**Hand-over after the visit to a maker of crop-spraying drones**

The customer builds multirotors for farm contractors and also sells spares from a catalogue. They want one ready-wired unit for the end of each arm: a brushless motor with a folding propeller, speed controller and heading lamp, clamped to the arm. They need 5,000 a year at a works cost below $95.

**Performance**
- 12 lithium cells: 44.4 V nominal, 50.4 V full; up to 2,200 W
- Speed constant 150 rpm/V; 60 A controller
- 610 mm propeller, 110 N of thrust at full throttle
- Each rotor carries 5 kg in hover, which is most of the flight

**What it must fit**
- Arm: carbon tube, 30 mm outside, bore 26 mm or more, with a 4.1 mm hole in its top, 15.8 mm from the end. Wires run inside it.
- Spray nozzle bracket: two M3 threads, 29 mm apart, underneath
- XT60 power plug; three-pin servo plug at 2.54 mm, pulses of 1,100 to 1,900 microseconds

**Limits**
- Body without blades: 80 mm wide, 90 mm high and 140 mm long, including the arm fitting. The transport case sets these.
- Mass: 950 g at most

**Use**
- Fields at 0 to 40 °C, in fertiliser and pesticide mist, with a hose-down every evening. The electronics must stay dry inside.
- The blades fold back beside the arm by hand and stay where they are left.
- A contractor changes blades in the field with one hex key.
- A workshop replaces a dead controller without soldering.

Processes and suppliers are ours to choose.

## Design

### What 110 N asks for

A 610 mm propeller with 200 to 230 mm of pitch should give 110 N at about 5,300 rpm for 3.3 N m. Both are estimates to be tested. Shaft power is 3.3 × 555 rad/s = 1.8 kW; about 160 W in the winding and 22 W in the bridge make it 2.0 kW of the 2,200 W, before iron and air losses, still to be measured. Torque follows thrust, so hover at 5 kg needs 3.3 × 49/110 = 1.5 N m.

Two more loads size the structure:
- **Blade pull:** about 39 g centred 0.12 m out gives 0.039 × 0.12 × 555² = 1.4 kN. I use 1.5 kN.
- **Arm bending:** 110 N × 82 mm = 9 N m where the tube leaves the clamp.

### Controller under the motor

| Choice | Alternative at the brief's limits | Why it loses | Taken |
|---|---|---|---|
| Controller's place | Behind the rotor: 2,500 mm² of board in an 80 mm body takes 38 mm with walls | 70 rotor + 38 + 35 grip = 143 mm, over 140 | Under the motor; 124 mm long |
| Motor | Inner rotor, about 44 mm across in an 80 mm body | Equal torque needs a stack of 18 × (31/22)² = 36 mm; height reaches about 97 mm | Outer rotor, 70 mm across; 79.5 mm high |
| Base | Milled from solid | About 0.8 kg of block for the housing alone, mostly turned to chips, works against $95 | Die castings |
| Blades | Hand-laid carbon | Labour on 10,000 blades a year works against $95 | Moulded glass-filled nylon |

### Torque without a gearbox

At 150 rpm/V the motor gives 60/(2π × 150) = 0.064 N m/A.

| Rotor axis | Needed | Available |
|---|---|---|
| Hover torque | 1.5 N m | 1.9 N m at 30 A |
| Full-throttle torque | 3.3 N m | 3.4 N m at 53 A, for short bursts |
| Voltage at 5,300 rpm | 35 V, plus about 3 V in the winding | 44.4 V |
| Lower bearing, axial | 110 N lift + 30 N preload | 608, static rating about 1.3 kN |

There is voltage to spare: a full 50.4 V battery could drive the propeller to about 6,800 rpm, where a blade pulls 1.4 × (6,800/5,300)² = 2.3 kN. Every controller, spares included, must therefore be set at the works to cap the speed at 5,300 rpm; this isn't in the model yet.

The stator is 62 × 18 mm with 24 teeth, facing 28 magnets across 0.4 mm. Lift passes from the cap to the shaft's head, through the shaft to a washer under the lower bearing, and into a step in the stator seat. The upper bearing floats on a wave washer.

The motor is open. Sixteen vanes in the cap throw air out through two grooves, and the stator's foot has drains. Varnish, epoxy and plating protect the winding and magnets.

### A hub for 1.5 kN that still folds

Each blade turns on a 7 mm pin held in both hub plates. Taken as a central load over 10 mm, the pull makes 1,500 × 10/4 = 3,750 N mm. Over the tapped pin's 29.5 mm³ that is 127 MPa.

A nylon eye alone would have to carry the pull for the blade's whole life, with a stress peak at the hole. I mould in a 1.5 mm steel plate and a bronze bush instead. The plate's eye sees 1,500/((15 − 8.4) × 1.5) = 152 MPa. Fatigue at the pin's thread and the plate's hole, and the lift's bending of the nylon root, must be worked out before release.

A disc spring clamps each root between two plastic washers with 210 N. This gives about 2 × 210 N × 0.2 × 5.9 mm = 0.5 N m of friction. Lift acts far out on the blade and pries the plates apart, but the spring goes flat after 0.05 mm more, and then the screw holds the plate directly. The bending that this puts into the plates is to be tested. Posts stop the blades at 94° from straight, just past parallel with the arm.

### Dry electronics in a finned tray

The controller is potted in the bottom cover. Twelve MOSFETs, in pairs, press their metal backs on the finned floor through 1 mm pads squeezed to 0.75 mm. Conduction at 53 A costs about 53² × 2 × 2 mΩ = 11 W; with heating and switching I estimate 22 W.

The cover's columns stop on milled pads. This fixes the 2 mm O-ring at 1.5 mm and keeps screw force off the board. The lens has its own gasket, and steel sleeves take its screws' force.

### Gripping the arm

The housing and a clamp half grip 35 mm of tube with four M4 screws. At about 750 N each and a friction of 0.2, they hold about 2 × 0.2 × 3,000 N × 15 mm = 18 N m of roll. An M4 screw in the tube's hole sets the motor upright.

### Materials and processes

At 5,000 a year, dies pay for the complex shapes; simple round parts stay on the lathe. The hub plates and cap are aluminium because steel would weigh nearly three times as much.

| Pieces | Material | Process | What it asks of the shape |
|---|---|---|---|
| Housing, cover, clamp half | A380 | Die cast, machined, painted | Draft; stock on sealing faces |
| Lens | PC | Injection moulded | Slide for the panes |
| Gasket, grommets | Silicone | Compression moulded | Grommets parted clear of their sealing bands |
| Boards | FR4 | Etched, reflowed | Flat outline |
| Thermal pads; friction washers | Silicone; PET | Die cut | Constant thickness |
| Laminations | Silicon steel like M270-35A, but 0.25 mm thick | Progressive stamping | Rim blanked last |
| Coils | Copper | Flyer-wound | Open slot mouths |
| Stator seat; rotor cap | 6061-T6; 7075-T6 | Turned, milled, anodised | Cap's bore and spigot in one chucking |
| Rotor ring | S235 | Turned from tube, zinc plated, painted | Seats cut in one chucking |
| Magnet cage | PA6-GF30 | Injection moulded | One flat parting face |
| Shaft | Stainless 420 | Turned, hardened, ground | Thread cut while soft |
| Hub plates | 7075-T6 | Milled, anodised | Two set-ups |
| Pivot pins, bearing spacer | Stainless 303 | Turned | Round shapes; the pins' two flats are milled |
| Blades | PA6-GF30 | Moulded round inserts | Parting on the camber line |
| Root bush; root plate | Phosphor bronze; stainless 301 | Turned; stamped | Reamed bore; reamed seat |

### Bought parts and wiring

Bearings, magnets, springs, seals, screws, plugs and electronic components are bought. Three phase leads drop through sealed holes in the deck to bullet plugs, which mate as the cover closes. Two power leads and a signal cable leave through a rubber grommet into the arm. It lifts them at 20°, because level leads would strike the cut end of a 26 mm bore. No wire crosses a moving joint.

### Assembly and service

1. Wind the stack, build the rotor, and join both on the stator seat.
2. Pot the controller in the cover.
3. Screw the motor to the housing from inside; fit the lamp board.
4. Plug in the lamp, close the cover and fit the lens.
5. Stack the propeller and screw it on through openings in its upper plate.
6. Fit the arm lock screw and clamp half.

Both jobs below start with the aircraft's battery unplugged. For new blades, two M4 screws with a 2.5 mm key free the upper plate. The pins stay trapped below. For a new controller, take off the nozzle bracket, the clamp half and the arm, draw the power and signal plugs out of the tube and part them, undo four cover screws and unplug the lamp; the cover and controller come away together.

### Check against the brief

| Target | Verdict |
|---|---|
| 110 N thrust | To be tested; torque margin only 2 to 3% before iron and air drag, and none in speed under the cap. A shortfall calls for more than 53 A or a better blade |
| 5 kg hover | To be tested; 1.5 of 1.9 N m on paper |
| 12 cells, 2,200 W | To be tested; 2,200/44.4 = 50 A |
| 150 rpm/V | To be tested on the first winding |
| 60 A controller | Bursts to be tested hot; motor peak is 53 A. Steady 60 A is missed: it makes about 14 × 60/30 = 28 A of ripple, and the four capacitors bear 18 A. They must grow, unless the customer needs only bursts |
| 610 mm propeller | Met: 2 × 305 mm |
| 80 × 90 × 140 mm | Met: about 70 × 79.5 × 124 mm |
| 950 g | To be weighed; estimate 790 g |
| Arm, nozzle threads, plugs | Met: 30 mm seat, lock screw 15.8 mm from the tube's end, M3 threads 2 × 14.5 = 29 mm apart, XT60 and 2.54 mm servo plugs |
| Signal pulses | To be tested with the controller's firmware |
| Heading lamp | Fitted, 12 V and 54 mA; brightness to be tested |
| Blades fold and stay | Range met: both reach 90° at once; friction to be tested |
| Blades with one key | Met: 2.5 mm |
| Controller without soldering | Met: every lead parts at a plug |
| Mist, hose-down, 0 to 40 °C | To be tested |
| 5,000 a year, below $95 | Not costed; castings and moulded blades serve it, but all parts must be priced before release |

Two weak spots stay open. The open motor relies on its coatings against chemicals, and the stator's tooth faces are bare: they need a thin rust-proof coat. A potted controller cannot be repaired, only replaced with its cover; the customer has yet to say whether that suits.

Full throttle is for bursts, and a winding burnt out in flight could bring the aircraft down. The controller must therefore also ease back to 30 A in time, not drop there at once and tip the aircraft; this setting is still to be written. The 110 × 1.9/3.3 = 63 N that remain still cover the hover. How long 53 A may last decides when the easing starts, and has to be tested before release.

design.py (build123d, millimetres) builds the pieces and their assembly, and ends with product, the parts list, where each made piece names the folder of its shop programs. Its other words: bodies: what moves as one, the first standing still; joins: how the copies of a body hold; joints: a tree, each at 0 in the pose drawn; holds_by: the pair that keeps a setting, or hand, or load; flexible: thin and springy; stops: copies that meet at the end of a range; cables: drawn only; order: each copy with the way it comes from, and how far; show: about six seconds of the product at work; stands: false if it is held, hung or bolted down; mounted: what a wall, door or bench holds; part_of: the larger machine; in_place: wound, tied or threaded where it sits; yearly: how many are made in a year; spec: the ratings, loads, sizes and flows of such a product; drives: what moves each axis; tools: tool points with their payload. Part 1 of 2:

FILE: design.py
"""Arm-end propulsion unit for a spraying multirotor: 6218 outrunner of 150 rpm/V, 610 mm folding propeller
60 A speed controller, heading lamp and clamp for a 30 mm tube. The nose points to -y, the arm to +y."""

import functools
from bisect import bisect
from math import atan2, ceil, copysign, cos, degrees, pi, radians, sin, sqrt, tan

from build123d import *


# ---- Threads: pitch, clearance hole, socket head's diameter and height, key
PITCH = {2: 0.4, 2.5: 0.45, 3: 0.5, 4: 0.7}
CLEARANCE = {2: 2.4, 2.5: 2.7, 3: 3.4, 4: 4.5}
SOCKET_HEAD = {2: (3.8, 2, 1.5), 2.5: (4.5, 2.5, 2), 3: (5.5, 3, 2.5), 4: (7, 4, 3)}
BUTTON_HEAD, LOW_HEAD = {3: (5.7, 1.65, 2), 4: (7.6, 2.2, 2.5)}, {4: (7, 2.8, 2.5)}
BONDED_SEAL, BONDED_SEAL_T = {3: (3.6, 7.5), 4: (4.5, 7)}, 1  # bore and outside, under the heads of the screws that enter the controller's room
LEAD_IN = 0.3
GLUE_GAP = 0.02

# ---- Housing; heights count from the underside of the nozzle lugs
BASE_R, DECK_Z, RIM_Z, DECK_T, EDGE_R = 35, 30, 12, 2.5, 0.5
DRAFT = 1  # outer walls lean by this much
CORE_DRAFT, CAST_FILLET = 2, 0.8
NOSE_R, NOSE_Z, NOSE_FLAT, NOSE_CORNER = 42, 24.5, 25.5, 4
VEE_X, VEE_Z, VEE_ANGLE, KEEL_R = 15, 7, 12.5, 19
TAIL_FLAT, REAR_Y = 21.5, 42.5
REBATE_R, REBATE_FRONT, REBATE_REAR, LEDGE_Z, LEDGE_W = 33.9, -22.6, 40.8, 15, 2.5  # the ledge is milled for the cover's O-ring
CHIN_WALL = 2
MOTOR_PAD_D, MOTOR_PAD_Z, CUP_D, CUP_Z = 39, 26.5, 14, 26.5
BOSS_D, SMALL_BOSS_D = 6, 4.8
STOP_Z, STOP_RISE = 21, 0.6  # milled pads on which the cover's columns stop
STOCK = 0.4  # on cast faces that are milled

# ---- Clamp for a 30 mm carbon arm tube; the halves stand PINCH apart on the tube, and are drawn shut without it; 0.6 N m on each screw holds about 18 N m of roll
TUBE_D, TUBE_Z, SADDLE_R, TAIL_Y, PINCH = 30, 19.5, 18.5, 82, 0.5
CLAMP_X, CLAMP_YS, EAR_D, EAR_H, CLAMP_EAR_H, FLANGE_T = 21, (51, 74), 9, 9, 7, 2.5
LOCK_Y, LOCK_Z = sum(CLAMP_YS) / 2, 40.5  # an M4 screw enters a 4.1 mm hole in the top of the tube: it sets the motor upright and locks it on the arm
SPLIT_Z = TUBE_Z + PINCH / 2
CLAMP_SCREWS = [(side * CLAMP_X, y) for y in CLAMP_YS for side in (-1, 1)]

# ---- Bottom cover: a finned tray, in which the controller is potted
COVER_PLAY, COVER_EDGE_T, SEAL_CORD, SPOT_FACE_D, SPOT_FACE_Z = 0.2, 1.5, 2, 8, 12.5  # the O-ring is squeezed by a quarter between two milled faces
FLOOR_Z, TRAY_OUTSIDE, TRAY_INSIDE, WELL_WALL, POTTING_Z = 14.5, 2.7, 4.5, 1.8, 20.6  # the tray's wall stands so far inside the rebate
FIN_T, FIN_PITCH, FIN_COUNT, FIRST_FIN_Y = 2, 5.5, 9, -19.5
LUG_X, LUG_Y, LUG_W, LUG_THREAD = 14.5, 2.5, 6, 6  # two M3 for a spray nozzle, threads
TROUGH_X, TROUGH_FRONT, TROUGH_REAR, TROUGH_Z = 11.7, -14.1, 11.6, 2.7  # well for the capacitors
LEAD_WELL_X, LEAD_WELL_FRONT, LEAD_WELL_Z = 9.2, 26.8, 5.3  # well in which the arm leads turn aft
WINDOW_W, WINDOW_H, LEAD_Z = 15.8, 5.8, 9  # their way out of it
SOCKET_WELL_W, SOCKET_WELL_Z = 7, 13.5
COVER_SCREWS = [(side * x, y) for x, y in ((22.9, -16.4), (16.1, 34.6)) for side in (-1, 1)]
SEAL_Z, COVER_REAR = RIM_Z + COVER_EDGE_T, REBATE_REAR - COVER_PLAY

# ---- Lens and lamp
LENS_W, LENS_TOP, LENS_REAR, LENS_WALL, LENS_PLAY, LENS_ROUND = 29, 18.4, -24.2, 2, 0.2, 0.8
LENS_KNEE_Z, LENS_TOE_R = 7.3, 36.5
PANE_W, PANE_PITCH, PANE_Z, PANE_DEPTH = 7.6, 9, (10.2, 16.8), 0.6
LOW_PANE_W, LOW_PANE_X, LOW_PANE_TOP, LOW_PANE_R = 6, 3.7, 9, 17.9
LENS_SCREW_X, LENS_SCREW_Y, LENS_SEAT_Z = 11, -34.5, 7.4
ROOF_Z, LENS_GASKET_T, LENS_BOSS_W = 19.4, 1.25, 5.8  # the gasket is squeezed by a fifth
LIMITER_BORE, LIMITER_D, LIMITER_FLANGE_D, LIMITER_FLANGE_T = 2.2, 3, 4.4, 0.6  # steel sleeves take the screws' force, the lens only the gasket's
LAMP_W, LAMP_FRONT, LAMP_REAR, LAMP_T, LAMP_SCREW_X, LAMP_SCREW_Y = 16.4, -38.4, -26.7, 1, 5.5, -30.4
LAMP_WIRE_X, LAMP_WIRE_Y, LAMP_WIRE_HOLE_D = 1.1, -29.4, 0.7
LAMP_HOLE_D, LAMP_HOLE_AT, LAMP_HOLE_TILT, LAMP_HOLE_DEPTH = 3.5, (0, -26, 22.2), 22, 7.6
SEALANT_FROM, SEALANT_TO = 1, 5  # along the drilling
LENS_SCREWS = [(side * LENS_SCREW_X, LENS_SCREW_Y) for side in (-1, 1)]
LAMP_SCREWS = [(side * LAMP_SCREW_X, LAMP_SCREW_Y) for side in (-1, 1)]

# ---- Controller
BOARD_Z, BOARD_T, BOARD_PLAY, BOARD_THREAD = 16, 1.6, 0.3, 4.2
BOARD_TOP = BOARD_Z + BOARD_T
BOARD_SCREWS = [(side * x, y) for x, y in ((25.7, 0), (15.8, 19)) for side in (-1, 1)]
POUR_NOTCH_X, POUR_NOTCH_W, POUR_NOTCH_Y = 8, 5, -15.5  # the potting runs under the board here
FET_W, FET_L, FET_T, FET_PITCH = 5, 6, 0.75, 6.2  # SuperSO8 with a bare metal back, two to each switch
PAD_W, PAD_L, PAD_T = 12, 6.6, 1  # 6 W/mK, squeezed by a quarter between a switch and the tray's floor
SWITCHES = [(18.6, 7, 0), (18.6, -7, 0), (-6.2, 22.5, 0), (6.2, 22.5, 180), (-18.6, 7, 0), (-18.6, -7, 0)]  # x, y, turn; high and low side of each phase
FETS = [(x + side * FET_PITCH / 2, y, turn) for x, y, turn in SWITCHES for side in (-1, 1)]
CAN_D, CAN_H, CAN_BASE_W, CAN_BASE_H = 10, 12.5, 10.3, 1.4
CANS = [(side * 5.6, y, turn) for y, turn in ((-8, 180), (5.5, 0)) for side in (-1, 1)]  # x, y, turn; they bear 18 A of ripple, where the rated 30 A make 14
SUPPLY_X, SUPPLY_Y, SUPPLY_HOLE_D, SIGNAL_Y, SIGNAL_PITCH, SIGNAL_HOLE_D = 4.7, 30.3, 3, 31.5, 2, 0.9
LAMP_SOCKET, LAMP_PIN_PITCH, LAMP_PIN_HOLE_D, LAMP_SOCKET_H, LAMP_PLUG_H = (-16.2, 27.4), 1.5, 0.73, 4.5, 5.6  # JST ZH
SUPPLY_LEAD_D, PHASE_LEAD_D, SIGNAL_LEAD_D, LAMP_LEAD_D = 4, 3, 2.6, 0.8
BULLET_D, BULLET_BODY_D, BULLET_L, BULLET_CUP_H, SOCKET_L = 3.5, 4.5, 6.5, 4, 7  # 3.5 mm bullet plugs, which mate as the cover goes on
BULLET_Z = FLOOR_Z + SOCKET_L + 0.5
GROMMET_HOLE_D, GROMMET_FLANGE_D, GROMMET_FLANGE_T = 4.8, 6.2, 1.2  # the flange is squeezed between the motor's foot and the deck
NECK_SQUEEZE, BORE_SQUEEZE, BUNG_T = 0.15, 0.1, 4  # a side, on all grommets; the lead grommet's disc shuts the end of the arm tube
LEAD_RISE, LEAD_BEND_R = 20, 3 * SUPPLY_LEAD_D  # behind the rear wall the grommet lifts the leads clear of the tube's cut end, in bores from 26 mm up
PLUG_Y, POWER_PLUG_X, SIGNAL_PLUG_X = 135, -4, 10

# ---- Stator
FOOT_D = 39
STACK_Z, SHEETS, SHEET_T = 34.7, 72, 0.25  # the stack is pressed and built to its height within a sheet
STACK_H = SHEETS * SHEET_T
STATOR_D, STATOR_BORE, YOKE_R, TEETH, TOOTH_W, TIP_R, SLOT_MOUTH, SLOT_CORNER = 62, 37, 20.8, 24, 3, 30.1, 2, 0.3
COAT_T = 0.2  # epoxy in the slots and on both ends of the stack
KEY_FLAT, KEY_ANGLE = 18.1, 45
PILOT_D, PILOT_H, PILOT_DEPTH, SEAT_NOSE_D, SEAT_STEP_D = 24, 1.2, 1.4, 25, 19  # the pilot goes in with sealant, which keeps the cup under the bearing dry
MOTOR_PCD, MOTOR_THREAD = 30, 10  # four M4
SEAT_HOLE_D, SEAT_HOLE_R, SEAT_HOLE_STEP = 4, 15.4, 19  # lightening holes, three of which take the phase leads
QUARTERS = (0, 90, 180, 270)
SEAT_HOLE_ANGLES = [quarter + k * SEAT_HOLE_STEP for quarter in QUARTERS for k in (-1, 0, 1)]
DRAIN_W, DRAIN_R, DRAIN_ARC, DRAIN_H = 8, 16.25, 28, 1  # four reliefs in the foot drain those holes into the running gap
PHASE_ANGLES, SLEEVE_D = QUARTERS[:3], 3.9  # the leads and their splices are sleeved and bonded into their holes
WIRE_D, COIL_LEGS, COIL_PITCH, COIL_START, COIL_END, COIL_HALF = 1, 15, 1.1, 21.55, 29.35, 2.27  # 7.5 turns a tooth, with room for 1.09 mm over the enamel
COIL_LEG_L, COIL_DROP, COIL_BEND_R, COIL_TAIL = STACK_H, 0.8, 1.5, 2
PHASE_STARTS = ((0, 1), (2, 1), (7, -1))  # each phase's first coil pair and its sense
LINK_D, LINK_BEND, PHASE_LEAD_TOP = 1.5, 13, 50  # between its coil pairs the wire is sleeved, laced and varnished
LINK_LANES = ((14.4, 53.6), (16, 53.6), (15.2, 55))  # radius and height for each phase

# ---- Bearings 608 and shaft
SHAFT_D, BEARING_D, BEARING_W, INNER_RING_D = 8, 22, 7, 12.5
LOWER_BEARING_Z, UPPER_BEARING_Z, BEARING_PRESS, BEARING_SLIP = 31, 46.5, 0.01, 0.02  # the lower outer ring is fixed, the upper one floats
WAVE_D, WAVE_BORE, WAVE_T, WAVE_H = 21.6, 17.8, 0.3, 1.2  # a wave washer lifts it with 30 N at this height
SHAFT_HEAD_D, SHAFT_HEAD_H, SHAFT_PRESS, SHAFT_SHORT, SHAFT_THREAD = 9.5, 2, 0.03, 0.3, 11
SPACER_D, SPACER_BORE, SPACER_EDGE, RETAINER_D, RETAINER_T = 11, 8.2, 0.2, 12, 1.6  # the retainer is a DIN 7349 washer
SEAT_TOP = UPPER_BEARING_Z + BEARING_W
SPACER_L = UPPER_BEARING_Z - LOWER_BEARING_Z - BEARING_W

# ---- Rotor
ROTOR_D, RING_Z, RING_TOP, RING_EDGE, CAP_TOP, CAP_T, CAP_ROUND = 70, 31.5, 55, 0.2, 60.5, 1.8, 1.2
GROOVE_W, GROOVE_R, GROOVE_ZS, VANES, VANE_W = 1.2, 32, (55, 57.5), 16, 3
RING_BORE, SPIGOT_D, CAP_Z = 66.6, 67.8, 52.5
CAP_UNDER_Z, CAP_HUB_Z, CAP_HUB_D, CAP_NOSE_D, CAP_RECESS_R, CAP_SKIRT_R = 57, 54.3, 25, 11.5, 30.6, 31.6
POCKET_R, POCKET_CORNER = 32.6, 2.1
POLES, AIR_GAP, MAGNET_W, MAGNET_Z = 28, 0.4, 5.8, 34.4
CAGE_H, CAGE_TOOTH_H, CAGE_POINT_H, CAGE_D, CAGE_BORE, LIP_BORE = 2, 9, 1, 66.4, 63.4, 65.6  # the cage lies on a lip in the ring
PUTTY_D, PUTTY_H, PUTTY_R = 5, 1.2, 26  # the finished bell is balanced to G6.3 with putty, in whichever fan pocket asks for it

# ---- Propeller hub
PIVOT_X, HUB_R, WAIST_R = 23.25, 9, 14
LOWER_T, WAIST_T, WAIST_BEVEL, HUB_CHAMFER = 4.7, 2.8, 0.7, 0.4
POST_X, POST_T, GRIP_H, POST_CORNER = 12.4, 3, 7.5, 0.8
POST_H = GRIP_H - 0.2  # the upper plate bears on the blades and clears the posts
POST_L, PEG_D, PEG_Y, PEG_H, PEG_SEAT = 2 * HUB_R, 2.8, 6, 1.4, 1.5  # the posts stop the blades, and are pegged into the upper plate
PEG_PLAY = 0.1  # the two pins locate the upper plate; the pegs back them against side loads
HUB_SCREW_X, SCALLOP_R = 7.5, 5.5
HUB_SCREW_Y, HEAD_ROOM_D, DRIVER_HOLE_D = 10, 6.2, 6
UPPER_T, UPPER_BEVEL, CONE_H, CONE_SEAT, CONE_BORE, NICK_R, NICK_Y = 3.5, 0.9, 5.5, 3.55, 8.2, 7, 12.5
PIN_D, PIN_PLAY, PIN_HEAD_D, PIN_HEAD_H, PIN_FLATS, PIN_SLOT_DEPTH, PIN_SEAT, PIN_SHORT = 7, 0.04, 10, 1.6, 8, 1.8, 2.2, 0.3
WASHER_D, WASHER_BORE, WASHER_T = 15.5, 7.2, 0.5
SPRING_D, SPRING_BORE, SPRING_T, SPRING_FREE, SPRING_SET = 8, 4.2, 0.4, 0.6, 0.45  # a disc spring under each screw clamps the root with 210 N, for 0.5 N m of friction
HUB_SCREWS = [(HUB_SCREW_X, 0), (0, HUB_SCREW_Y), (-HUB_SCREW_X, 0), (0, -HUB_SCREW_Y)]
PIVOTS = [(PIVOT_X, 0), (-PIVOT_X, 0)]
PEGS = [(side * POST_X, end * PEG_Y) for side in (-1, 1) for end in (-1, 1)]
UPPER_Z = CAP_TOP + LOWER_T + GRIP_H
BLADE_Z = UPPER_Z - GRIP_H / 2

# ---- Blade: 610 mm across when open, 200 to 230 mm of pitch in its outer half; the pair lifts about 11 kgf for 3.3 N m at 5300 rpm, turning clockwise as seen from the base
PROPELLER_D, ROOT_R, ROOT_T, ROOT_L, ROOT_EDGE = 610, 8.8, GRIP_H - 2 * WASHER_T, 9, 0.4
BUSH_SEAT_D, BUSH_PRESS, BUSH_BORE, BUSH_EDGE = 8.4, 0.04, 7.03, 0.2  # the plate's seat is reamed; the bush's bore is over size, because it closes as the bush is pressed in
BUSH_D = BUSH_SEAT_D + BUSH_PRESS
PLATE_T, PLATE_EYE_D, PLATE_L, PLATE_KEY_D = 1.5, 15, 28.5, 3.5  # a steel plate is moulded into the root; its eye bears twice the blade's 1500 N at half its strength
PLATE_KEYS = [(11.5, 3.6, 5.5), (18, 3.2, 4.8), (24.5, 2.8, 4)]  # each key hole's distance from the pivot, and the half widths of the waist before it and the barb beside it
BLADE_L = PROPELLER_D / 2 - PIVOT_X
TRAILING_T = 0.9
BLADE_ROWS = [  # distance from the pivot, leading edge's y and z, chord, fall to the trailing edge, thickness, camber
    (8, 8.5, 0, 17, 0, 5.9, 0),
    (14, 8.8, 0.3, 18, 0.6, 5.5, 0.1),
    (24, 9.7, 1.4, 22.6, 3.9, 5.1, 0.4),
    (36, 10.9, 2.6, 32.9, 8.6, 4.7, 1.1),
    (50, 12.9, 3.6, 44.9, 13.9, 4.3, 1.9),
    (66, 15.3, 4.3, 51.8, 15.2, 4.2, 2.7),
    (85, 16.6, 3.9, 51.2, 13.5, 4, 2.9),
    (110, 16.9, 2.7, 46.1, 10.9, 3.7, 2.9),
    (140, 15.5, 1.6, 39.9, 8.1, 3.3, 2.8),
    (175, 13.6, 0.8, 34.6, 6, 2.8, 2.7),
    (210, 11, 0.3, 31.1, 4.8, 2.4, 2.5),
    (240, 8.3, -0.2, 28.7, 4, 2, 2.3),
    (262, 5, -1.5, 25.5, 2.9, 1.7, 2),
    (274, 1.8, -3, 19.6, 1.7, 1.3, 1.5),
    (BLADE_L, -1.4, -4.4, 11.5, 0.3, 1.1, 0.7),
]
RIGHT_FOLD, LEFT_FOLD, FOLD_STOP = 68.8, 63.4, 94  # degrees back from straight

ON_FLOOR = (Align.CENTER, Align.CENTER, Align.MIN)
HANGING = (Align.CENTER, Align.CENTER, Align.MAX)


# ---------------------------------------------------------------- sketches that several pieces share
def polar(r, angle):
    return r * cos(radians(angle)), r * sin(radians(angle))


def lean(height, angle):
    return height * tan(radians(angle))


def profile(points, plane=Plane.XZ):
    """A closed outline; a point with a third number is a corner of that radius."""
    with BuildSketch(plane) as outline:
        with BuildLine():
            Polyline([p[:2] for p in points], close=True)
        make_face()
        for x, y, radius in (p for p in points if len(p) == 3):
            fillet(outline.vertices().sort_by_distance((x, y, 0))[0], radius)
    return outline.sketch


def sleeve_profile(bore, outside, length, edge):
    """Half section of a ring with all four edges broken."""
    a, b = bore / 2, outside / 2
    return profile([(a + edge, 0), (b - edge, 0), (b, edge), (b, length - edge), (b - edge, length), (a + edge, length), (a, length - edge), (a, edge)])


def discs(places, d, z):
    with BuildSketch(Plane.XY.offset(z)) as sketch:
        with Locations(*places):
            Circle(d / 2)
    return sketch.sketch


def rounded_rectangle(x0, x1, y0, y1, corner, plane):
    return profile([(x0, y0, corner), (x1, y0, corner), (x1, y1, corner), (x0, y1, corner)], plane)


def base_plan(z, r, rear, front=None, corner=3):
    """Plan of the base: round flanks of radius r, with flats that run to the rear wall and to the nose arc, or to a straight front."""
    fore, aft = polar(r, -NOSE_FLAT), polar(r, TAIL_FLAT)
    nose_r = r + NOSE_R - BASE_R
    front_y = front or fore[1] - sqrt(nose_r**2 - r**2) * cos(radians(NOSE_FLAT))
    front_x, rear_x = fore[0] + lean(front_y - fore[1], NOSE_FLAT), aft[0] - lean(rear - aft[1], TAIL_FLAT)
    with BuildSketch(Plane.XY.offset(z)) as plan:
        with BuildLine():
            for side in (1, -1):
                Line((side * front_x, front_y), (side * fore[0], fore[1]))
                ThreePointArc((side * fore[0], fore[1]), (side * r, 0), (side * aft[0], aft[1]))
                Line((side * aft[0], aft[1]), (side * rear_x, rear))
            Line((-rear_x, rear), (rear_x, rear))
            if front:
                Line((-front_x, front), (front_x, front))
            else:
                ThreePointArc((-front_x, front_y), (0, -nose_r), (front_x, front_y))
        make_face()
        rows = plan.vertices().group_by(Axis.Y)
        fillet(rows[0] + rows[-1], corner)
    return plan.sketch


def rebate_plan(z, inset):
    """The outline of the cover's rebate, so far inside it."""
    return base_plan(z, REBATE_R - inset, REBATE_REAR - inset, REBATE_FRONT + inset, max(5 - inset, 1))


def corner_plan(z, r):
    """A column of radius r round each cover screw, which runs out square to both walls of its corner."""
    with BuildSketch(Plane.XY.offset(z)) as plan:
        for place, walls in zip(COVER_SCREWS[1::2], ((-90, -NOSE_FLAT), (TAIL_FLAT, 90))):
            with Locations(place):
                Polygon((0, 0), *[polar(BOSS_D, angle) for angle in walls], align=None)
        offset(amount=r)
        mirror(about=Plane.YZ)
    return plan.sketch


def vee_z(x):
    return VEE_Z + lean(abs(x) - VEE_X, VEE_ANGLE)


def chin_y(z):
    """The back of the chin, which hangs below the rim ahead of the cover."""
    return REBATE_FRONT - 0.2 + lean(z - RIM_Z, CORE_DRAFT)


def rear_y(z):
    return REAR_Y - lean(abs(z - SPLIT_Z), DRAFT)


def underside(y, lift=0.0, top=40):
    """What lies above the base's vee, seen from the nose."""
    return profile([(0, vee_z(0) + lift), (45, vee_z(45) + lift), (45, top), (-45, top), (-45, vee_z(45) + lift)], Plane.XZ.offset(-y))


def lamp_plan(z, half_width, rear, nose_r, corner):
    with BuildSketch(Plane.XY.offset(z)) as plan:
        with Locations((0, rear)):
            Rectangle(2 * half_width, 30, align=(Align.CENTER, Align.MAX))
        Circle(nose_r, mode=Mode.INTERSECT)
        fillet(plan.vertices(), corner)
    return plan.sketch


def hub_plan(z, end_r=HUB_R, waist_r=HUB_R):
    """Plan of a hub plate: a round end at each pivot, joined by tangents to the waist."""
    with BuildSketch(Plane.XY.offset(z)) as plan:
        if waist_r == end_r:
            SlotCenterToCenter(2 * PIVOT_X, 2 * end_r)
        else:
            nx = (waist_r - end_r) / PIVOT_X
            ny = sqrt(1 - nx**2)
            with BuildLine():
                for s in (1, -1):
                    end_x, end_y, waist_x, waist_y = s * (PIVOT_X + end_r * nx), s * end_r * ny, s * waist_r * nx, s * waist_r * ny
                    ThreePointArc((end_x, -end_y), (s * (PIVOT_X + end_r), 0), (end_x, end_y))
                    Line((end_x, end_y), (waist_x, waist_y))
                    ThreePointArc((waist_x, waist_y), (0, s * waist_r), (-waist_x, waist_y))
                    Line((-waist_x, waist_y), (-end_x, end_y))
            make_face()
    return plan.sketch


def tapped_profile(d, depth, at=0.0, way=1):
    """Half section of a blind thread: its depth at the major diameter, three pitches more of the drilled hole, and the drill's point."""
    core, drilled = (d - PITCH[d]) / 2, depth + 3 * PITCH[d]
    return profile([(r, at + way * z) for r, z in ((0, 0), (d / 2, 0), (d / 2, depth), (core, depth), (core, drilled), (0, drilled + lean(core, 20)))])


def blind_thread(d, depth):
    """The room of a blind thread that runs up from z = 0."""
    with BuildPart() as room:
        revolve(tapped_profile(d, depth), Axis.Z)
    return room.part


MOTOR_SCREWS = [polar(MOTOR_PCD / 2, 45 + 90 * k) for k in range(4)]
LAMP_HOLE = Location(LAMP_HOLE_AT, (LAMP_HOLE_TILT - 90, 0, 0))
PHASE_HOLES = [polar(SEAT_HOLE_R, angle) for angle in PHASE_ANGLES]
HOUSING_THREADS = [(3, 5.5, STOP_Z, COVER_SCREWS), (2, 5, ROOF_Z, LENS_SCREWS + LAMP_SCREWS)]  # size, depth, mouth, places


# ---------------------------------------------------------------- base
def nose_bevel(inset=0.0):
    """What the cone on the nose takes away."""
    slope = (DECK_Z - NOSE_Z) / (NOSE_R - BASE_R)
    top = DECK_Z - inset * sqrt(1 + slope**2)
    edge_r = NOSE_R + 0.05
    edge_z = top - (edge_r - BASE_R) * slope
    with BuildPart() as bevel:
        revolve(profile([(BASE_R - 5, top + 5 * slope), (edge_r, edge_z, 1.5), (edge_r, edge_z - 1.5), (50, edge_z - 1.5), (50, top + 5 * slope)]), Axis.Z, -180)
    return bevel.part


def saddle(start, ear_h):
    """Outside of a clamp half, above its split face at z = 0: shell, flanges and four ears."""
    with BuildPart() as half:
        with BuildSketch(Plane.XZ.offset(-start)):
            with Locations((0, -PINCH / 2)):
                Circle(SADDLE_R)
        extrude(amount=start - TAIL_Y)
        ends = [(start, -1), (TAIL_Y, -1), (TAIL_Y - lean(SADDLE_R + 1, DRAFT), SADDLE_R), (start + lean(SADDLE_R + 1, 8 if start < REAR_Y else DRAFT), SADDLE_R)]
        extrude(profile(ends, Plane.YZ), 30, both=True, mode=Mode.INTERSECT)
        split(bisect_by=Plane.XY)
        extrude(rounded_rectangle(-CLAMP_X, CLAMP_X, max(start + 0.1, REAR_Y - 1.5), TAIL_Y - 0.1, 1, Plane.XY), FLANGE_T, taper=DRAFT)
        fillet([e for e in half.edges().filter_by(Axis.Y) if abs(e.center().Z - FLANGE_T) < 0.01 and abs(e.center().X) < SADDLE_R], CAST_FILLET)
        for y in CLAMP_YS:
            with BuildSketch():
                with Locations((0, y)):
                    SlotCenterToCenter(2 * CLAMP_X, EAR_D)
            extrude(amount=ear_h, taper=CORE_DRAFT)
    return half.part


def tube_room(start):
    """The arm tube, seen from a clamp half's split face; its mouth has a lead-in."""
    r = TUBE_D / 2
    with BuildPart() as room:
        section = [(0, start), (r, start), (r, TAIL_Y - 1), (r + 0.7, TAIL_Y), (r + 0.7, TAIL_Y + 2), (0, TAIL_Y + 2)]
        revolve(profile(section, Plane.XY.offset(-PINCH / 2)), Axis((0, 0, -PINCH / 2), (0, 1, 0)))
        extrude(profile([(start, 0), (TAIL_Y + 2, 0), (TAIL_Y + 2, 20), (start + lean(20, CORE_DRAFT), 20)], Plane.YZ), 20, both=True, mode=Mode.INTERSECT)
    return room.part


@functools.cache
def housing_rooms():
    """What the die's core forms from below: controller room, lamp room, chin pockets and tube seat."""
    ceiling = DECK_Z - DECK_T
    with BuildPart() as chamber:
        extrude(rebate_plan(RIM_Z - 1, -lean(LEDGE_Z - RIM_Z + 1, CORE_DRAFT)), LEDGE_Z - RIM_Z + 1, taper=CORE_DRAFT)
        extrude(rebate_plan(LEDGE_Z, LEDGE_W), ceiling - LEDGE_Z, taper=CORE_DRAFT)
        fillet(chamber.faces().sort_by(Axis.Z)[-1].edges(), 1)
        extrude(corner_plan(STOP_Z + STOP_RISE, BOSS_D / 2 + 0.2), DECK_Z - STOP_Z, taper=-CORE_DRAFT, mode=Mode.SUBTRACT)
        extrude(discs(COVER_SCREWS, BOSS_D, STOP_Z), 2 * STOP_RISE, taper=-CORE_DRAFT, mode=Mode.SUBTRACT)
        cup_r, cup_under = CUP_D / 2 + 2, CUP_Z - 2
        revolve(profile([(0, cup_under), (cup_r - 0.5, cup_under, 1), (cup_r + 0.5, MOTOR_PAD_Z), (MOTOR_PAD_D / 2 - 0.3, MOTOR_PAD_Z), (MOTOR_PAD_D / 2 + 0.3, DECK_Z), (0, DECK_Z)]), Axis.Z, mode=Mode.SUBTRACT)
    with BuildPart() as lamp_room:
        extrude(lamp_plan(ROOF_Z, LENS_W / 2 - LENS_WALL - 0.2, LENS_REAR - LENS_WALL, NOSE_R - LENS_WALL - 0.2, 1.5), ceiling - ROOF_Z, taper=CORE_DRAFT)
        fillet(lamp_room.faces().sort_by(Axis.Z)[-1].edges(), CAST_FILLET)
        add(nose_bevel(2), mode=Mode.SUBTRACT)
        extrude(discs(LAMP_SCREWS, SMALL_BOSS_D - 0.4, ROOF_Z), DECK_Z - ROOF_Z, taper=-CORE_DRAFT, mode=Mode.SUBTRACT)
        for side in (-1, 1):
            x0, x1 = sorted((side * (LENS_SCREW_X - SMALL_BOSS_D / 2), side * LENS_W))
            extrude(rounded_rectangle(x0, x1, -NOSE_R - 3, LENS_SCREW_Y + SMALL_BOSS_D / 2, 2, Plane.XY.offset(ROOF_Z)), DECK_Z - ROOF_Z, taper=-CORE_DRAFT, mode=Mode.SUBTRACT)
        half = LENS_W / 2 + LENS_PLAY + lean(ROOF_Z - 4, DRAFT)
        for rear, top in ((LENS_REAR + LENS_PLAY + lean(ROOF_Z - 4, DRAFT), ROOF_Z), (REBATE_FRONT + 2, RIM_Z)):  # the lens's recess parts the chin in two
            extrude(rounded_rectangle(-half, half, -NOSE_R - 4, rear, 1, Plane.XY.offset(4)), top - 4, taper=DRAFT)
    with BuildPart() as pockets:
        inner, back = LENS_W / 2 + LENS_PLAY + CHIN_WALL, REBATE_FRONT - CHIN_WALL + 0.2
        with BuildSketch(Plane.XY.offset(6)) as plan:
            add(base_plan(0, BASE_R - CHIN_WALL + 0.2, REAR_Y))
            with Locations((inner, back)):
                Rectangle(30, 30, align=(Align.MIN, Align.MAX), mode=Mode.INTERSECT)
            fillet(plan.vertices().group_by(Axis.X)[0] + plan.vertices().group_by(Axis.X)[-1], 1.2)
        extrude(amount=ceiling - 6, taper=CORE_DRAFT)
        add(nose_bevel(2), mode=Mode.SUBTRACT)
        mirror(about=Plane.YZ)
    return [chamber.part, lamp_room.part, *pockets.part.solids(), Pos(0, 0, SPLIT_Z) * tube_room(REAR_Y)]


@functools.cache
def housing_casting():
    """The housing as it leaves the die, without the stock on its motor face, ledge and bosses."""
    low = 5
    with BuildPart() as body:
        extrude(base_plan(low, BASE_R + lean((DECK_Z + RIM_Z) / 2 - low, DRAFT), REAR_Y + 6, corner=NOSE_CORNER), DECK_Z - low, taper=DRAFT)
        fillet(body.faces().sort_by(Axis.Z)[-1].edges(), EDGE_R)
        add(nose_bevel(), mode=Mode.SUBTRACT)
        with BuildPart(mode=Mode.PRIVATE) as chin:
            add(body.part)
            extrude(underside(0), 50, mode=Mode.INTERSECT)
            fillet([e for e in chin.edges() if e.center().Y < -1 and abs(e.center().X) > 1 and abs(e.center().Z - vee_z(e.center().X)) < 0.6], EDGE_R)
            extrude(profile([(-50, 0), (chin_y(0), 0), (chin_y(RIM_Z + 1), RIM_Z + 1), (-50, RIM_Z + 1)], Plane.YZ), 40, both=True, mode=Mode.INTERSECT)
        split(bisect_by=Plane.XY.offset(RIM_Z))
        fillet(body.faces().sort_by(Axis.Z)[0].edges(), EDGE_R)
        add(chin.part)
        rear = [(rear_y(0), 0), (60, 0), (60, 40), (rear_y(40), 40), (REAR_Y, SPLIT_Z)]
        extrude(profile(rear, Plane.YZ), 40, both=True, mode=Mode.SUBTRACT)
        with Locations((0, 0, SPLIT_Z)):
            add(saddle(BASE_R + 1, EAR_H))
        extrude(discs([(0, LOCK_Y)], EAR_D, LOCK_Z), TUBE_Z + TUBE_D / 2 - LOCK_Z, taper=-CORE_DRAFT)
        for room in housing_rooms():
            add(room, mode=Mode.SUBTRACT)
        revolve(profile([(0, CUP_Z), (CUP_D / 2, CUP_Z, 0.8), (CUP_D / 2 + 0.4, DECK_Z + 1), (0, DECK_Z + 1)]), Axis.Z, mode=Mode.SUBTRACT)
    return body.part


def lamp_hole():
    """The slanted drilling that takes the lamp's wires to the controller."""
    r = LAMP_HOLE_D / 2
    with BuildPart() as hole:
        revolve(profile([(0, -2), (r, -2), (r, LAMP_HOLE_DEPTH), (0, LAMP_HOLE_DEPTH + lean(r, 31))]), Axis.Z)
    return LAMP_HOLE * hole.part


def make_housing():
    with BuildPart() as housing:
        add(housing_casting())
        pilot_z = DECK_Z - PILOT_DEPTH
        revolve(profile([(0, pilot_z), (PILOT_D / 2, pilot_z), (PILOT_D / 2, DECK_Z - LEAD_IN), (PILOT_D / 2 + 2 * LEAD_IN, DECK_Z + LEAD_IN), (0, DECK_Z + LEAD_IN)]), Axis.Z, mode=Mode.SUBTRACT)
        extrude(discs(MOTOR_SCREWS, CLEARANCE[4], DECK_Z), -5, mode=Mode.SUBTRACT)
        extrude(discs(PHASE_HOLES, GROMMET_HOLE_D, DECK_Z), -5, mode=Mode.SUBTRACT)
        with Locations(*[(x, y, DECK_Z - LEAD_IN) for x, y in PHASE_HOLES]):
            Cone(GROMMET_HOLE_D / 2, GROMMET_HOLE_D / 2 + 2 * LEAD_IN, 2 * LEAD_IN, align=ON_FLOOR, mode=Mode.SUBTRACT)
        extrude(discs(CLAMP_SCREWS, 4, SPLIT_Z), EAR_H, mode=Mode.SUBTRACT)
        extrude(discs([(0, LOCK_Y)], 4, LOCK_Z), TUBE_Z - LOCK_Z, mode=Mode.SUBTRACT)
        for d, depth, z, places in HOUSING_THREADS:
            thread = blind_thread(d, depth)
            with Locations(*[(x, y, z) for x, y in places]):
                add(thread, mode=Mode.SUBTRACT)
        add(lamp_hole(), mode=Mode.SUBTRACT)
    return housing.part


def clamp_casting():
    with BuildPart() as clamp:
        add(saddle(REAR_Y + 0.5, CLAMP_EAR_H))
        add(tube_room(REAR_Y - 2), mode=Mode.SUBTRACT)
    return clamp.part


def make_clamp_half():
    with BuildPart() as clamp:
        add(clamp_casting())
        extrude(discs(CLAMP_SCREWS, CLEARANCE[4], 0), CLAMP_EAR_H, mode=Mode.SUBTRACT)
    return clamp.part


def well(half, front, rear, top, floor, corner, edge):
    """A drafted block that hangs from its plan at top, rounded at its floor."""
    with BuildPart() as body:
        extrude(rounded_rectangle(-half, half, front, rear, corner, Plane.XY.offset(top)), floor - top, taper=CORE_DRAFT)
        fillet(body.faces().sort_by(Axis.Z)[0].edges(), edge)
    return body.part


def lead_window(start, end, grow=0.0):
    """The leads' way through the cover's rear wall, between two planes of y; it widens outward."""
    grow += lean(end - COVER_REAR, CORE_DRAFT)
    with BuildPart() as window:
        with BuildSketch(Plane.XZ.offset(-end)):
            with Locations((0, LEAD_Z)):
                SlotOverall(WINDOW_W + 2 * grow, WINDOW_H + 2 * grow)
        extrude(amount=end - start, taper=CORE_DRAFT)
    return window.part


WINDOW_FRONT = REBATE_REAR - TRAY_INSIDE - 1


@functools.cache
def tray_room():
    """The inside of the tray, with its wells, round the corner columns and the board's bosses."""
    height = STOP_Z + 1 - FLOOR_Z
    with BuildPart() as room:
        extrude(rebate_plan(FLOOR_Z, TRAY_INSIDE), height, taper=-CORE_DRAFT)
        extrude(corner_plan(FLOOR_Z, BOSS_D / 2 + 0.2), height, taper=CORE_DRAFT, mode=Mode.SUBTRACT)
        extrude(discs(BOARD_SCREWS, SMALL_BOSS_D, FLOOR_Z), BOARD_Z - FLOOR_Z, taper=5, mode=Mode.SUBTRACT)
        add(well(TROUGH_X, TROUGH_FRONT, TROUGH_REAR, FLOOR_Z, TROUGH_Z, 2.5, CAST_FILLET))
        add(well(LEAD_WELL_X, LEAD_WELL_FRONT, REBATE_REAR - TRAY_INSIDE, FLOOR_Z, LEAD_WELL_Z, 1.2, 0.5))
        with BuildSketch(Plane.XY.offset(FLOOR_Z)):  # under the phase sockets, open to the trough
            with Locations(*[Location(polar(SEAT_HOLE_R - SOCKET_WELL_W / 2, angle), angle) for angle in PHASE_ANGLES]):
                SlotCenterToCenter(SOCKET_WELL_W, SOCKET_WELL_W)
        extrude(amount=SOCKET_WELL_Z - FLOOR_Z, taper=5)
    return room.part


def fin_profile(y, thickness):
    """A tapered fin that hangs from the cover, with rounded roots."""
    root = thickness / 2
    half = [(root - lean(RIM_Z, CORE_DRAFT), 0), (root, RIM_Z, CAST_FILLET), (root + 1, RIM_Z), (root + 1, RIM_Z + 0.4)]
    return profile([(y + side * p[0], *p[1:]) for side in (1, -1) for p in half[::side]], Plane.YZ)


@functools.cache
def cover_casting():
    """The cover as it leaves the die, without the stock on its flange and rim."""
    with BuildPart() as head_rooms:
        extrude(discs(COVER_SCREWS, SPOT_FACE_D + 1.5, 0), RIM_Z + 0.5, taper=3)
    with BuildPart() as fins:
        with BuildSketch(Plane.XZ.offset(30)):
            with Locations((0, TUBE_Z)):
                Circle(KEEL_R)
        extrude(amount=-70)
        extrude(underside(40), 70)
        with BuildPart(mode=Mode.INTERSECT):
            for k in range(FIN_COUNT):
                extrude(fin_profile(FIRST_FIN_Y + k * FIN_PITCH, FIN_T), 40, both=True)
        extrude(rebate_plan(0, COVER_PLAY + 0.1 + lean(RIM_Z, 5)), RIM_Z + 0.5, taper=-5, mode=Mode.INTERSECT)
        with BuildSketch():  # room for the die's steel beside the lugs
            with Locations((0, LUG_Y)), GridLocations(2 * LUG_X, 2 * FIN_PITCH, 2, 2):
                Rectangle(LUG_W + 3, FIN_PITCH)
        extrude(amount=RIM_Z + 0.5, taper=3, mode=Mode.SUBTRACT)
    with BuildPart() as cover:
        add(fins.part)
        add(head_rooms.part, mode=Mode.SUBTRACT)
        add(well(TROUGH_X + WELL_WALL, TROUGH_FRONT - WELL_WALL, TROUGH_REAR + WELL_WALL, RIM_Z, TROUGH_Z - WELL_WALL, 4, 2))
        add(well(LEAD_WELL_X + WELL_WALL, LEAD_WELL_FRONT - WELL_WALL - 0.5, COVER_REAR, RIM_Z, LEAD_WELL_Z - WELL_WALL, 2.2, 1.5))
        extrude(rebate_plan(RIM_Z, COVER_PLAY), COVER_EDGE_T)
        extrude(rebate_plan(SEAL_Z, TRAY_OUTSIDE), STOP_Z - SEAL_Z, taper=CORE_DRAFT)
        extrude(discs(BOARD_SCREWS, SMALL_BOSS_D + 0.4, RIM_Z), BOARD_Z - BOARD_THREAD - 2.6 - RIM_Z, taper=3)
        for side in (-1, 1):
            x, half = side * LUG_X, LUG_W / 2 - 0.1
            with BuildPart() as lug:
                extrude(rounded_rectangle(x - half, x + half, LUG_Y - half, LUG_Y + half, 1.2, Plane.XY), RIM_Z + 0.5, taper=-DRAFT)
                fillet(lug.faces().sort_by(Axis.Z)[0].edges(), 0.8)
        extrude(fin_profile(LUG_Y, FIN_T + 1), LUG_X, both=True)  # ties the lugs
        add(tray_room(), mode=Mode.SUBTRACT)
        add(lead_window(WINDOW_FRONT, COVER_REAR + 1), mode=Mode.SUBTRACT)
    return cover.part


def make_bottom_cover():
    lug_thread, board_thread = blind_thread(3, LUG_THREAD), blind_thread(2, BOARD_THREAD)
    with BuildPart() as cover:
        add(cover_casting())
        extrude(discs(COVER_SCREWS, CLEARANCE[3], RIM_Z), STOP_Z - RIM_Z, mode=Mode.SUBTRACT)
        extrude(discs(COVER_SCREWS, SPOT_FACE_D, RIM_Z), SPOT_FACE_Z - RIM_Z, mode=Mode.SUBTRACT)
        with Locations((-LUG_X, LUG_Y), (LUG_X, LUG_Y)):
            add(lug_thread, mode=Mode.SUBTRACT)
        with Locations(*[from_below(x, y, BOARD_Z) for x, y in BOARD_SCREWS]):
            add(board_thread, mode=Mode.SUBTRACT)
    return cover.part


def make_cover_seal():
    """An O-ring, as it lies stretched round the tray's wall."""
    path = rebate_plan(0, TRAY_OUTSIDE - SEAL_CORD / 2).wire()
    with BuildPart() as seal:
        with BuildSketch(Plane(path @ 0, z_dir=path % 0)):
            Circle(SEAL_CORD / 2)
        sweep(path=path)
    return seal.part


def thermal_pad_outline():
    """Corners and their radii."""
    return [(x * PAD_W / 2, y * PAD_L / 2, 0.5) for x, y in ((-1, -1), (1, -1), (1, 1), (-1, 1))]


def make_thermal_pad():
    with BuildPart() as pad:
        extrude(profile(thermal_pad_outline(), Plane.XY), PAD_T)
    return pad.part


ARM_LEADS = [(-SUPPLY_X, SUPPLY_Y, SUPPLY_LEAD_D), (0, SIGNAL_Y, SIGNAL_LEAD_D), (SUPPLY_X, SUPPLY_Y, SUPPLY_LEAD_D)]  # where each leaves the board, and its diameter
GROMMET_FRONT, BUNG_Y = REBATE_REAR - TRAY_INSIDE, REAR_Y + 0.2
BUNG_REAR = BUNG_Y + BUNG_T


def rising_lead(x, y):
    """An arm lead's centre, on its slope behind the rear wall."""
    return x, y, LEAD_Z + lean(y - REAR_Y, LEAD_RISE)


def make_lead_grommet():
    """Its neck is squeezed in the cover's window and dams the potting; the arm tube butts on its disc."""
    with BuildPart() as grommet:
        add(lead_window(GROMMET_FRONT, BUNG_Y, NECK_SQUEEZE))
        chamfer(grommet.faces().sort_by(Axis.Y)[0].edges(), LEAD_IN)
        with BuildSketch(Plane.XZ.offset(-BUNG_Y)):
            with Locations((0, TUBE_Z)):
                Circle(TUBE_D / 2 + NECK_SQUEEZE)
        extrude(amount=-BUNG_T)
        for x, _, d in ARM_LEADS:
            with BuildLine() as lead:
                FilletPolyline((x, GROMMET_FRONT, LEAD_Z), rising_lead(x, REAR_Y), rising_lead(x, BUNG_REAR + d), radius=LEAD_BEND_R)
            with BuildSketch(Plane((x, GROMMET_FRONT, LEAD_Z), z_dir=(0, 1, 0))):
                Circle(d / 2 - BORE_SQUEEZE)
            sweep(path=lead.line, mode=Mode.SUBTRACT)
    return grommet.part


def make_phase_grommet():
    """It comes on the motor's lead and enters the deck from above; z = 0 is the flange's underside, and the neck backs the plug."""
    bore, neck, flange, end = PHASE_LEAD_D / 2 - BORE_SQUEEZE, GROMMET_HOLE_D / 2 + NECK_SQUEEZE, GROMMET_FLANGE_D / 2, BULLET_Z + BULLET_CUP_H - DECK_Z
    with BuildPart() as grommet:
        revolve(profile([(bore, GROMMET_FLANGE_T), (flange, GROMMET_FLANGE_T), (flange, 0), (neck, 0), (neck, end + 0.6), (neck - LEAD_IN, end), (bore, end)]), Axis.Z)
    return grommet.part


# ---------------------------------------------------------------- lamp
def lens_nose(inset):
    """The lens's front, which follows the nose and tucks under below its knee."""
    r = NOSE_R - inset
    with BuildPart() as nose:
        with BuildSketch(Plane.XZ):
            with BuildLine():
                upright = Line((r + lean(LENS_TOP + 2 - LENS_KNEE_Z, DRAFT), LENS_TOP + 2), (r, LENS_KNEE_Z))
                toe = TangentArc(upright @ 1, (LENS_TOE_R - inset / 3, inset), tangent=upright % 1)
                Polyline(toe @ 1, (15, inset), (15, LENS_TOP + 2), upright @ 0)
            make_face()
        revolve(axis=Axis.Z, revolution_arc=-180)
    return nose.part


def lens_body(inset, top):
    """The lens's outside, or so far inside it."""
    half, keel = LENS_W / 2 - inset, KEEL_R - inset
    with BuildPart() as body:
        shrink = lean(LENS_TOP, DRAFT)
        extrude(rounded_rectangle(shrink - half, half - shrink, -NOSE_R - 3, LENS_REAR - inset - shrink, 1.2, Plane.XY), top, taper=-DRAFT)
        add(lens_nose(inset), mode=Mode.INTERSECT)
        with BuildSketch(Plane.XZ):
            with Locations((0, TUBE_Z)):
                Circle(keel)
        extrude(amount=50, mode=Mode.INTERSECT)
    return body.part


def lens_panes(grow=0.0):
    """Outlines of the five sunk panes, ahead of the nose."""
    with BuildSketch(Plane.XZ.offset(NOSE_R + 2)) as panes:
        with Locations((-LOW_PANE_X, LOW_PANE_TOP + grow), (LOW_PANE_X, LOW_PANE_TOP + grow)):
            Rectangle(LOW_PANE_W + 2 * grow, 12, align=(Align.CENTER, Align.MAX))
        with Locations((0, TUBE_Z)):
            Circle(LOW_PANE_R + grow, mode=Mode.INTERSECT)
        with Locations(*[(k * PANE_PITCH, sum(PANE_Z) / 2) for k in (-1, 0, 1)]):
            Rectangle(PANE_W + 2 * grow, PANE_Z[1] - PANE_Z[0] + 2 * grow)
        fillet(panes.vertices(), 0.5)
    return panes.sketch


def pane_rooms():
    with BuildPart() as rooms:
        extrude(lens_panes(), -12)
        add(lens_nose(PANE_DEPTH), mode=Mode.SUBTRACT)
    return rooms.part


def lens_boss_plan(z, width):
    """Round each lens screw, and on out to the side."""
    with BuildSketch(Plane.XY.offset(z)) as plan:
        with Locations(*[(x + copysign(2, x), y) for x, y in LENS_SCREWS]):
            SlotCenterToCenter(4, width)
    return plan.sketch


def lens_room():
    """The inside of the lens, round its two screw bosses."""
    with BuildPart() as room:
        add(lens_body(LENS_WALL, LENS_TOP + 1))
        floor, front = room.faces().filter_by(GeomType.CYLINDER).sort_by(Axis.Z)[0], room.faces().sort_by(Axis.Y)[0]
        fillet([*floor.edges(), *[e for e in front.edges() if abs(e.center().X) > LENS_W / 3]], 0.6)
        for width, height in ((LENS_BOSS_W, LENS_TOP), (LENS_BOSS_W + 1.4, LENS_SEAT_Z - 0.5)):  # wider round the screws' heads
            extrude(lens_boss_plan(2, width), height, taper=DRAFT, mode=Mode.SUBTRACT)
    return room.part


def lens_screw_room():
    head, shank = LIMITER_FLANGE_D / 2 + 0.1, LIMITER_D / 2 + 0.05
    with BuildPart() as room:
        revolve(profile([(0, 1), (head + 0.1, 1), (head, LENS_SEAT_Z), (shank + 0.12, LENS_SEAT_Z), (shank, LENS_TOP), (0, LENS_TOP)]), Axis.Z)
    return room.part


def make_lens():
    screw_room = lens_screw_room()
    with BuildPart() as lens:
        add(lens_body(0, LENS_TOP))
        half = LENS_W / 2 + 0.01
        extrude(rounded_rectangle(-half, half, -2, LENS_TOP + 0.01, LENS_ROUND, Plane.XZ), 50, mode=Mode.INTERSECT)
        add(lens_room(), mode=Mode.SUBTRACT)
        add(pane_rooms(), mode=Mode.SUBTRACT)
        with Locations(*LENS_SCREWS):
            add(screw_room, mode=Mode.SUBTRACT)
    return lens.part


def make_lens_gasket():
    """It runs round the screws' sleeves, which so lie outside the sealed room."""
    with BuildPart() as gasket:
        with BuildSketch():
            add(lamp_plan(0, LENS_W / 2 - 0.5, LENS_REAR - 0.3, NOSE_R - 0.3, 1.2))
            with BuildSketch(mode=Mode.SUBTRACT):
                add(lamp_plan(0, LENS_W / 2 - LENS_WALL - 0.2, LENS_REAR - LENS_WALL, NOSE_R - LENS_WALL, 1.2))
                add(lens_boss_plan(0, SMALL_BOSS_D + 0.2), mode=Mode.SUBTRACT)
            add(discs(LENS_SCREWS, LIMITER_D, 0), mode=Mode.SUBTRACT)
        extrude(amount=LENS_GASKET_T)
        with Locations(*[(side * (LENS_W / 2 - LENS_WALL - 0.5), LAMP_SCREW_Y + 1.2, LENS_GASKET_T) for side in (-1, 1)]):  # lips that locate it in the lens
            Box(1, 3.6, LENS_GASKET_T + 2, align=HANGING)
    return gasket.part

def make_lens_sleeve():
    """z = 0 is the face of its flange on which the lens lies."""
    with BuildPart() as sleeve:
        Cylinder(LIMITER_D / 2, ROOF_Z - LENS_SEAT_Z, align=ON_FLOOR)
        Cylinder(LIMITER_FLANGE_D / 2, LIMITER_FLANGE_T, align=HANGING)
        Hole(LIMITER_BORE / 2)
    return sleeve.part


def make_wire_sealant():
    """It shuts the drilling round the lamp's two wires."""
    with BuildPart() as sealant:
        with BuildSketch(Plane.XY.offset(SEALANT_FROM)):
            Circle(LAMP_HOLE_D / 2 - GLUE_GAP)
            SlotCenterToCenter(LAMP_LEAD_D, LAMP_LEAD_D, mode=Mode.SUBTRACT)
        extrude(amount=SEALANT_TO - SEALANT_FROM)
    return sealant.part


def lamp_board_outline():
    return rounded_rectangle(-LAMP_W / 2, LAMP_W / 2, LAMP_FRONT, LAMP_REAR, 1, Plane.XY)


def make_lamp_board():
    with BuildPart() as board:
        extrude(lamp_board_outline(), LAMP_T)
        extrude(discs(LAMP_SCREWS, 2.2, 0), LAMP_T, mode=Mode.SUBTRACT)
        extrude(discs([(-LAMP_WIRE_X, LAMP_WIRE_Y), (LAMP_WIRE_X, LAMP_WIRE_Y)], LAMP_WIRE_HOLE_D, 0), LAMP_T, mode=Mode.SUBTRACT)
    return board.part


# ---------------------------------------------------------------- controller
SUPPLY_HOLES = [(-SUPPLY_X, SUPPLY_Y), (SUPPLY_X, SUPPLY_Y)]
SIGNAL_HOLES = [(0, SIGNAL_Y + k * SIGNAL_PITCH) for k in (-1, 0, 1)]
LAMP_PINS = [(LAMP_SOCKET[0] + side * LAMP_PIN_PITCH / 2, LAMP_SOCKET[1]) for side in (-1, 1)]
SOCKET_HOLE_D = BULLET_BODY_D + 0.1


def controller_outline():
    """It clears the tray's wall and columns."""
    with BuildSketch() as outline:
        add(rebate_plan(0, TRAY_INSIDE + BOARD_PLAY))
        add(corner_plan(0, BOSS_D / 2 + 0.2 + BOARD_PLAY), mode=Mode.SUBTRACT)
        add(rounded_rectangle(POUR_NOTCH_X - POUR_NOTCH_W / 2, POUR_NOTCH_X + POUR_NOTCH_W / 2, REBATE_FRONT, POUR_NOTCH_Y, 1, Plane.XY), mode=Mode.SUBTRACT)
    return outline.sketch


def make_controller_board():
    with BuildPart() as board:
        extrude(controller_outline(), BOARD_T)
        for places, d in ((BOARD_SCREWS, 2.2), (PHASE_HOLES, SOCKET_HOLE_D), (SUPPLY_HOLES, SUPPLY_HOLE_D), (SIGNAL_HOLES, SIGNAL_HOLE_D), (LAMP_PINS, LAMP_PIN_HOLE_D)):
            extrude(discs(places, d, 0), BOARD_T, mode=Mode.SUBTRACT)
    return board.part


def make_mosfet():
    """It hangs under the board, the drain toward +y; leads and cooling plate lie flush with its faces."""
    with BuildPart() as fet:
        Box(FET_W, FET_L, FET_T, align=HANGING)
    return fet.part


def make_capacitor():
    """A can on a plastic base, hanging under the board; the bevelled corners mark plus, toward +y."""
    half = CAN_BASE_W / 2
    with BuildPart() as can:
        Cylinder(CAN_D / 2, CAN_H, align=HANGING)
        fillet(can.faces().sort_by(Axis.Z)[0].edges(), 0.6)
        extrude(profile([(-half, -half), (half, -half), (half, half - 1.5), (half - 1.5, half), (1.5 - half, half), (-half, half - 1.5)], Plane.XY), -CAN_BASE_H)
    return can.part


def make_phase_socket():
    """Shut at the bottom, so that the potting stays out."""
    bore, body, floor = BULLET_D / 2, BULLET_BODY_D / 2, 0.6
    with BuildPart() as socket:
        revolve(profile([(0, 0), (body, 0), (body, SOCKET_L), (bore + 0.4, SOCKET_L), (bore, SOCKET_L - 0.4), (bore, floor), (0, floor)]), Axis.Z)
    return socket.part


def make_phase_plug():
    """A sprung pin under a solder cup."""
    # a shrink sleeve insulates the cup
    pin, body, cup = BULLET_D / 2, BULLET_BODY_D / 2, PHASE_LEAD_D / 2
    with BuildPart() as plug:
        revolve(profile([(0, -BULLET_L), (pin, -BULLET_L, 1.2), (pin, 0), (body - LEAD_IN, 0), (body, LEAD_IN), (body, BULLET_CUP_H), (cup, BULLET_CUP_H), (cup, 0.8), (0, 0.8)]), Axis.Z)
    return plug.part


def lamp_plug_body():
    """The plug's housing, with the rib that keys it."""
    with BuildPart() as body:
        with BuildSketch(Plane.XY.offset(1)):
            Rectangle(3.5, 2.2)
            with Locations((0, 1.1)):
                Rectangle(1, 0.8)
        extrude(amount=LAMP_PLUG_H - 1)
    return body.part


def make_lamp_socket():
    plug = lamp_plug_body()
    with BuildPart() as socket:
        Box(4.5, 3.8, LAMP_SOCKET_H, align=ON_FLOOR)
        add(plug, mode=Mode.SUBTRACT)
        with GridLocations(LAMP_PIN_PITCH, 0, 2, 1):
            Cylinder(0.25, BOARD_T + 1, align=HANGING)
    return socket.part


def make_lamp_plug():
    with BuildPart() as plug:
        add(lamp_plug_body())
        with Locations((0, 0, LAMP_PLUG_H)):
            Box(4.5, 2.2, 0.8, align=HANGING)
            with GridLocations(LAMP_PIN_PITCH, 0, 2, 1):
                Hole(LAMP_LEAD_D / 2 + 0.1, 2)
    return plug.part


def make_potting():
    """Poured into the tray under vacuum, it covers both sides of the board and holds the arm leads; only the sockets' mouths stand out of it."""
    fet, can, pad = make_mosfet(), make_capacitor(), make_thermal_pad()
    with BuildPart() as potting:
        add(tray_room())
        split(bisect_by=Plane.XY.offset(POTTING_Z), keep=Keep.BOTTOM)
        with BuildPart(mode=Mode.SUBTRACT):
            extrude(Pos(0, 0, BOARD_Z) * controller_outline(), BOARD_T)
            extrude(discs(PHASE_HOLES, BULLET_BODY_D, FLOOR_Z), SOCKET_L)
            extrude(discs(BOARD_SCREWS, SOCKET_HEAD[2][0], BOARD_TOP), SOCKET_HEAD[2][1])
            extrude(discs(LAMP_PINS, 0.5, BOARD_Z), -1)
            with Locations((*LAMP_SOCKET, BOARD_TOP)):
                Box(4.5, 3.8, LAMP_SOCKET_H, align=ON_FLOOR)
            for shape, z, places in ((fet, BOARD_Z, FETS), (can, BOARD_Z, CANS), (pad, FLOOR_Z, SWITCHES)):
                with Locations(*[Location((x, y, z), (0, 0, turn)) for x, y, turn in places]):
                    add(shape)
        for x, y, d in ARM_LEADS:
            with BuildLine() as lead:
                FilletPolyline((x, y, BOARD_TOP), (x, y, LEAD_Z), (x, COVER_REAR, LEAD_Z), radius=GROMMET_FRONT - y)
            sweep(discs([(x, y)], d, BOARD_TOP), lead.line, mode=Mode.SUBTRACT)
    return potting.part


def make_power_plug():
    """XT60 plug: two chamfered corners key it."""
    key = lambda w, h, c, z0, y: profile([(-w, z0), (w - c, z0), (w, z0 + c), (w, z0 + h - c), (w - c, z0 + h), (-w, z0 + h)], Plane.XZ.offset(-y))
    with BuildPart() as plug:
        extrude(key(7.8, 8.2, 2.6, 0, 0), -16)
        extrude(key(6.9, 6.4, 2, 0.9, 16), 7.5, mode=Mode.SUBTRACT)
        with Locations(*[Location((x, -4, 4.1), (-90, 0, 0)) for x in (-3.6, 3.6)]):
            Cylinder(1.8, 19, align=ON_FLOOR)
    return plug.part


def make_signal_plug():
    """Three-pin servo plug, 2.54 mm pitch, keyed by two bevels."""
    with BuildPart() as plug:
        extrude(profile([(-4, 0), (4, 0), (4, 2), (3.3, 2.7), (-3.3, 2.7), (-4, 2)]), -14)
        with Locations(*[(k * 2.54, 12, 1.35) for k in (-1, 0, 1)]):
            Box(1, 4, 1, mode=Mode.SUBTRACT)
    return plug.part


# ---------------------------------------------------------------- stator
def seat_outline():
    """Radius and height of the stator seat's outside, from its pilot up; z = 0 lies on the deck."""
    pilot, foot, spigot, nose = PILOT_D / 2 - 0.015, FOOT_D / 2, STATOR_BORE / 2 - GLUE_GAP, SEAT_NOSE_D / 2
    step, stack_top, top, c = STACK_Z - DECK_Z, STACK_Z + STACK_H - DECK_Z, SEAT_TOP - DECK_Z, LEAD_IN
    return [(pilot - c, -PILOT_H), (pilot, c - PILOT_H), (pilot, 0), (foot - c, 0), (foot, c), (foot, step), (spigot, step), (spigot, stack_top - 0.5), (spigot - 0.5, stack_top), (nose, stack_top), (nose, top)]


def seat_bore():
    """The two bearing seats and the step between them, from the top down; the upper seat also takes the wave washer."""
    slip, press, step, c = (BEARING_D + BEARING_SLIP) / 2, (BEARING_D - BEARING_PRESS) / 2, SEAT_STEP_D / 2, LEAD_IN
    top, upper, lower = SEAT_TOP - DECK_Z, UPPER_BEARING_Z - WAVE_H - DECK_Z, LOWER_BEARING_Z + BEARING_W - DECK_Z
    return [(slip + c, top), (slip, top - c), (slip, upper), (step, upper), (step, lower), (press, lower), (press, c - PILOT_H), (press + c, -PILOT_H)]


def make_stator_seat():
    thread = blind_thread(4, MOTOR_THREAD)
    with BuildPart() as seat:
        revolve(profile(seat_outline() + seat_bore()), Axis.Z)
        with Locations(Location((*polar(KEY_FLAT - GLUE_GAP, KEY_ANGLE), STACK_Z - DECK_Z), KEY_ANGLE)):
            Box(3, 20, 30, align=(Align.MIN, Align.CENTER, Align.MIN), mode=Mode.SUBTRACT)
        extrude(discs([polar(SEAT_HOLE_R, angle) for angle in SEAT_HOLE_ANGLES], SEAT_HOLE_D, 0), 30, mode=Mode.SUBTRACT)
        with BuildSketch():
            for quarter in QUARTERS:
                SlotArc(Edge.make_circle(DRAIN_R, start_angle=quarter - DRAIN_ARC / 2, end_angle=quarter + DRAIN_ARC / 2), DRAIN_W)
        extrude(amount=DRAIN_H, mode=Mode.SUBTRACT)
        with Locations(*MOTOR_SCREWS):
            add(thread, mode=Mode.SUBTRACT)
    return seat.part


def make_lead_sleeve():
    """From the grommet up to the top of the seat's hole."""
    with BuildPart() as sleeve:
        Cylinder(SLEEVE_D / 2, STACK_Z + STACK_H - DECK_Z - GROMMET_FLANGE_T, align=ON_FLOOR)
        Hole(PHASE_LEAD_D / 2)
    return sleeve.part
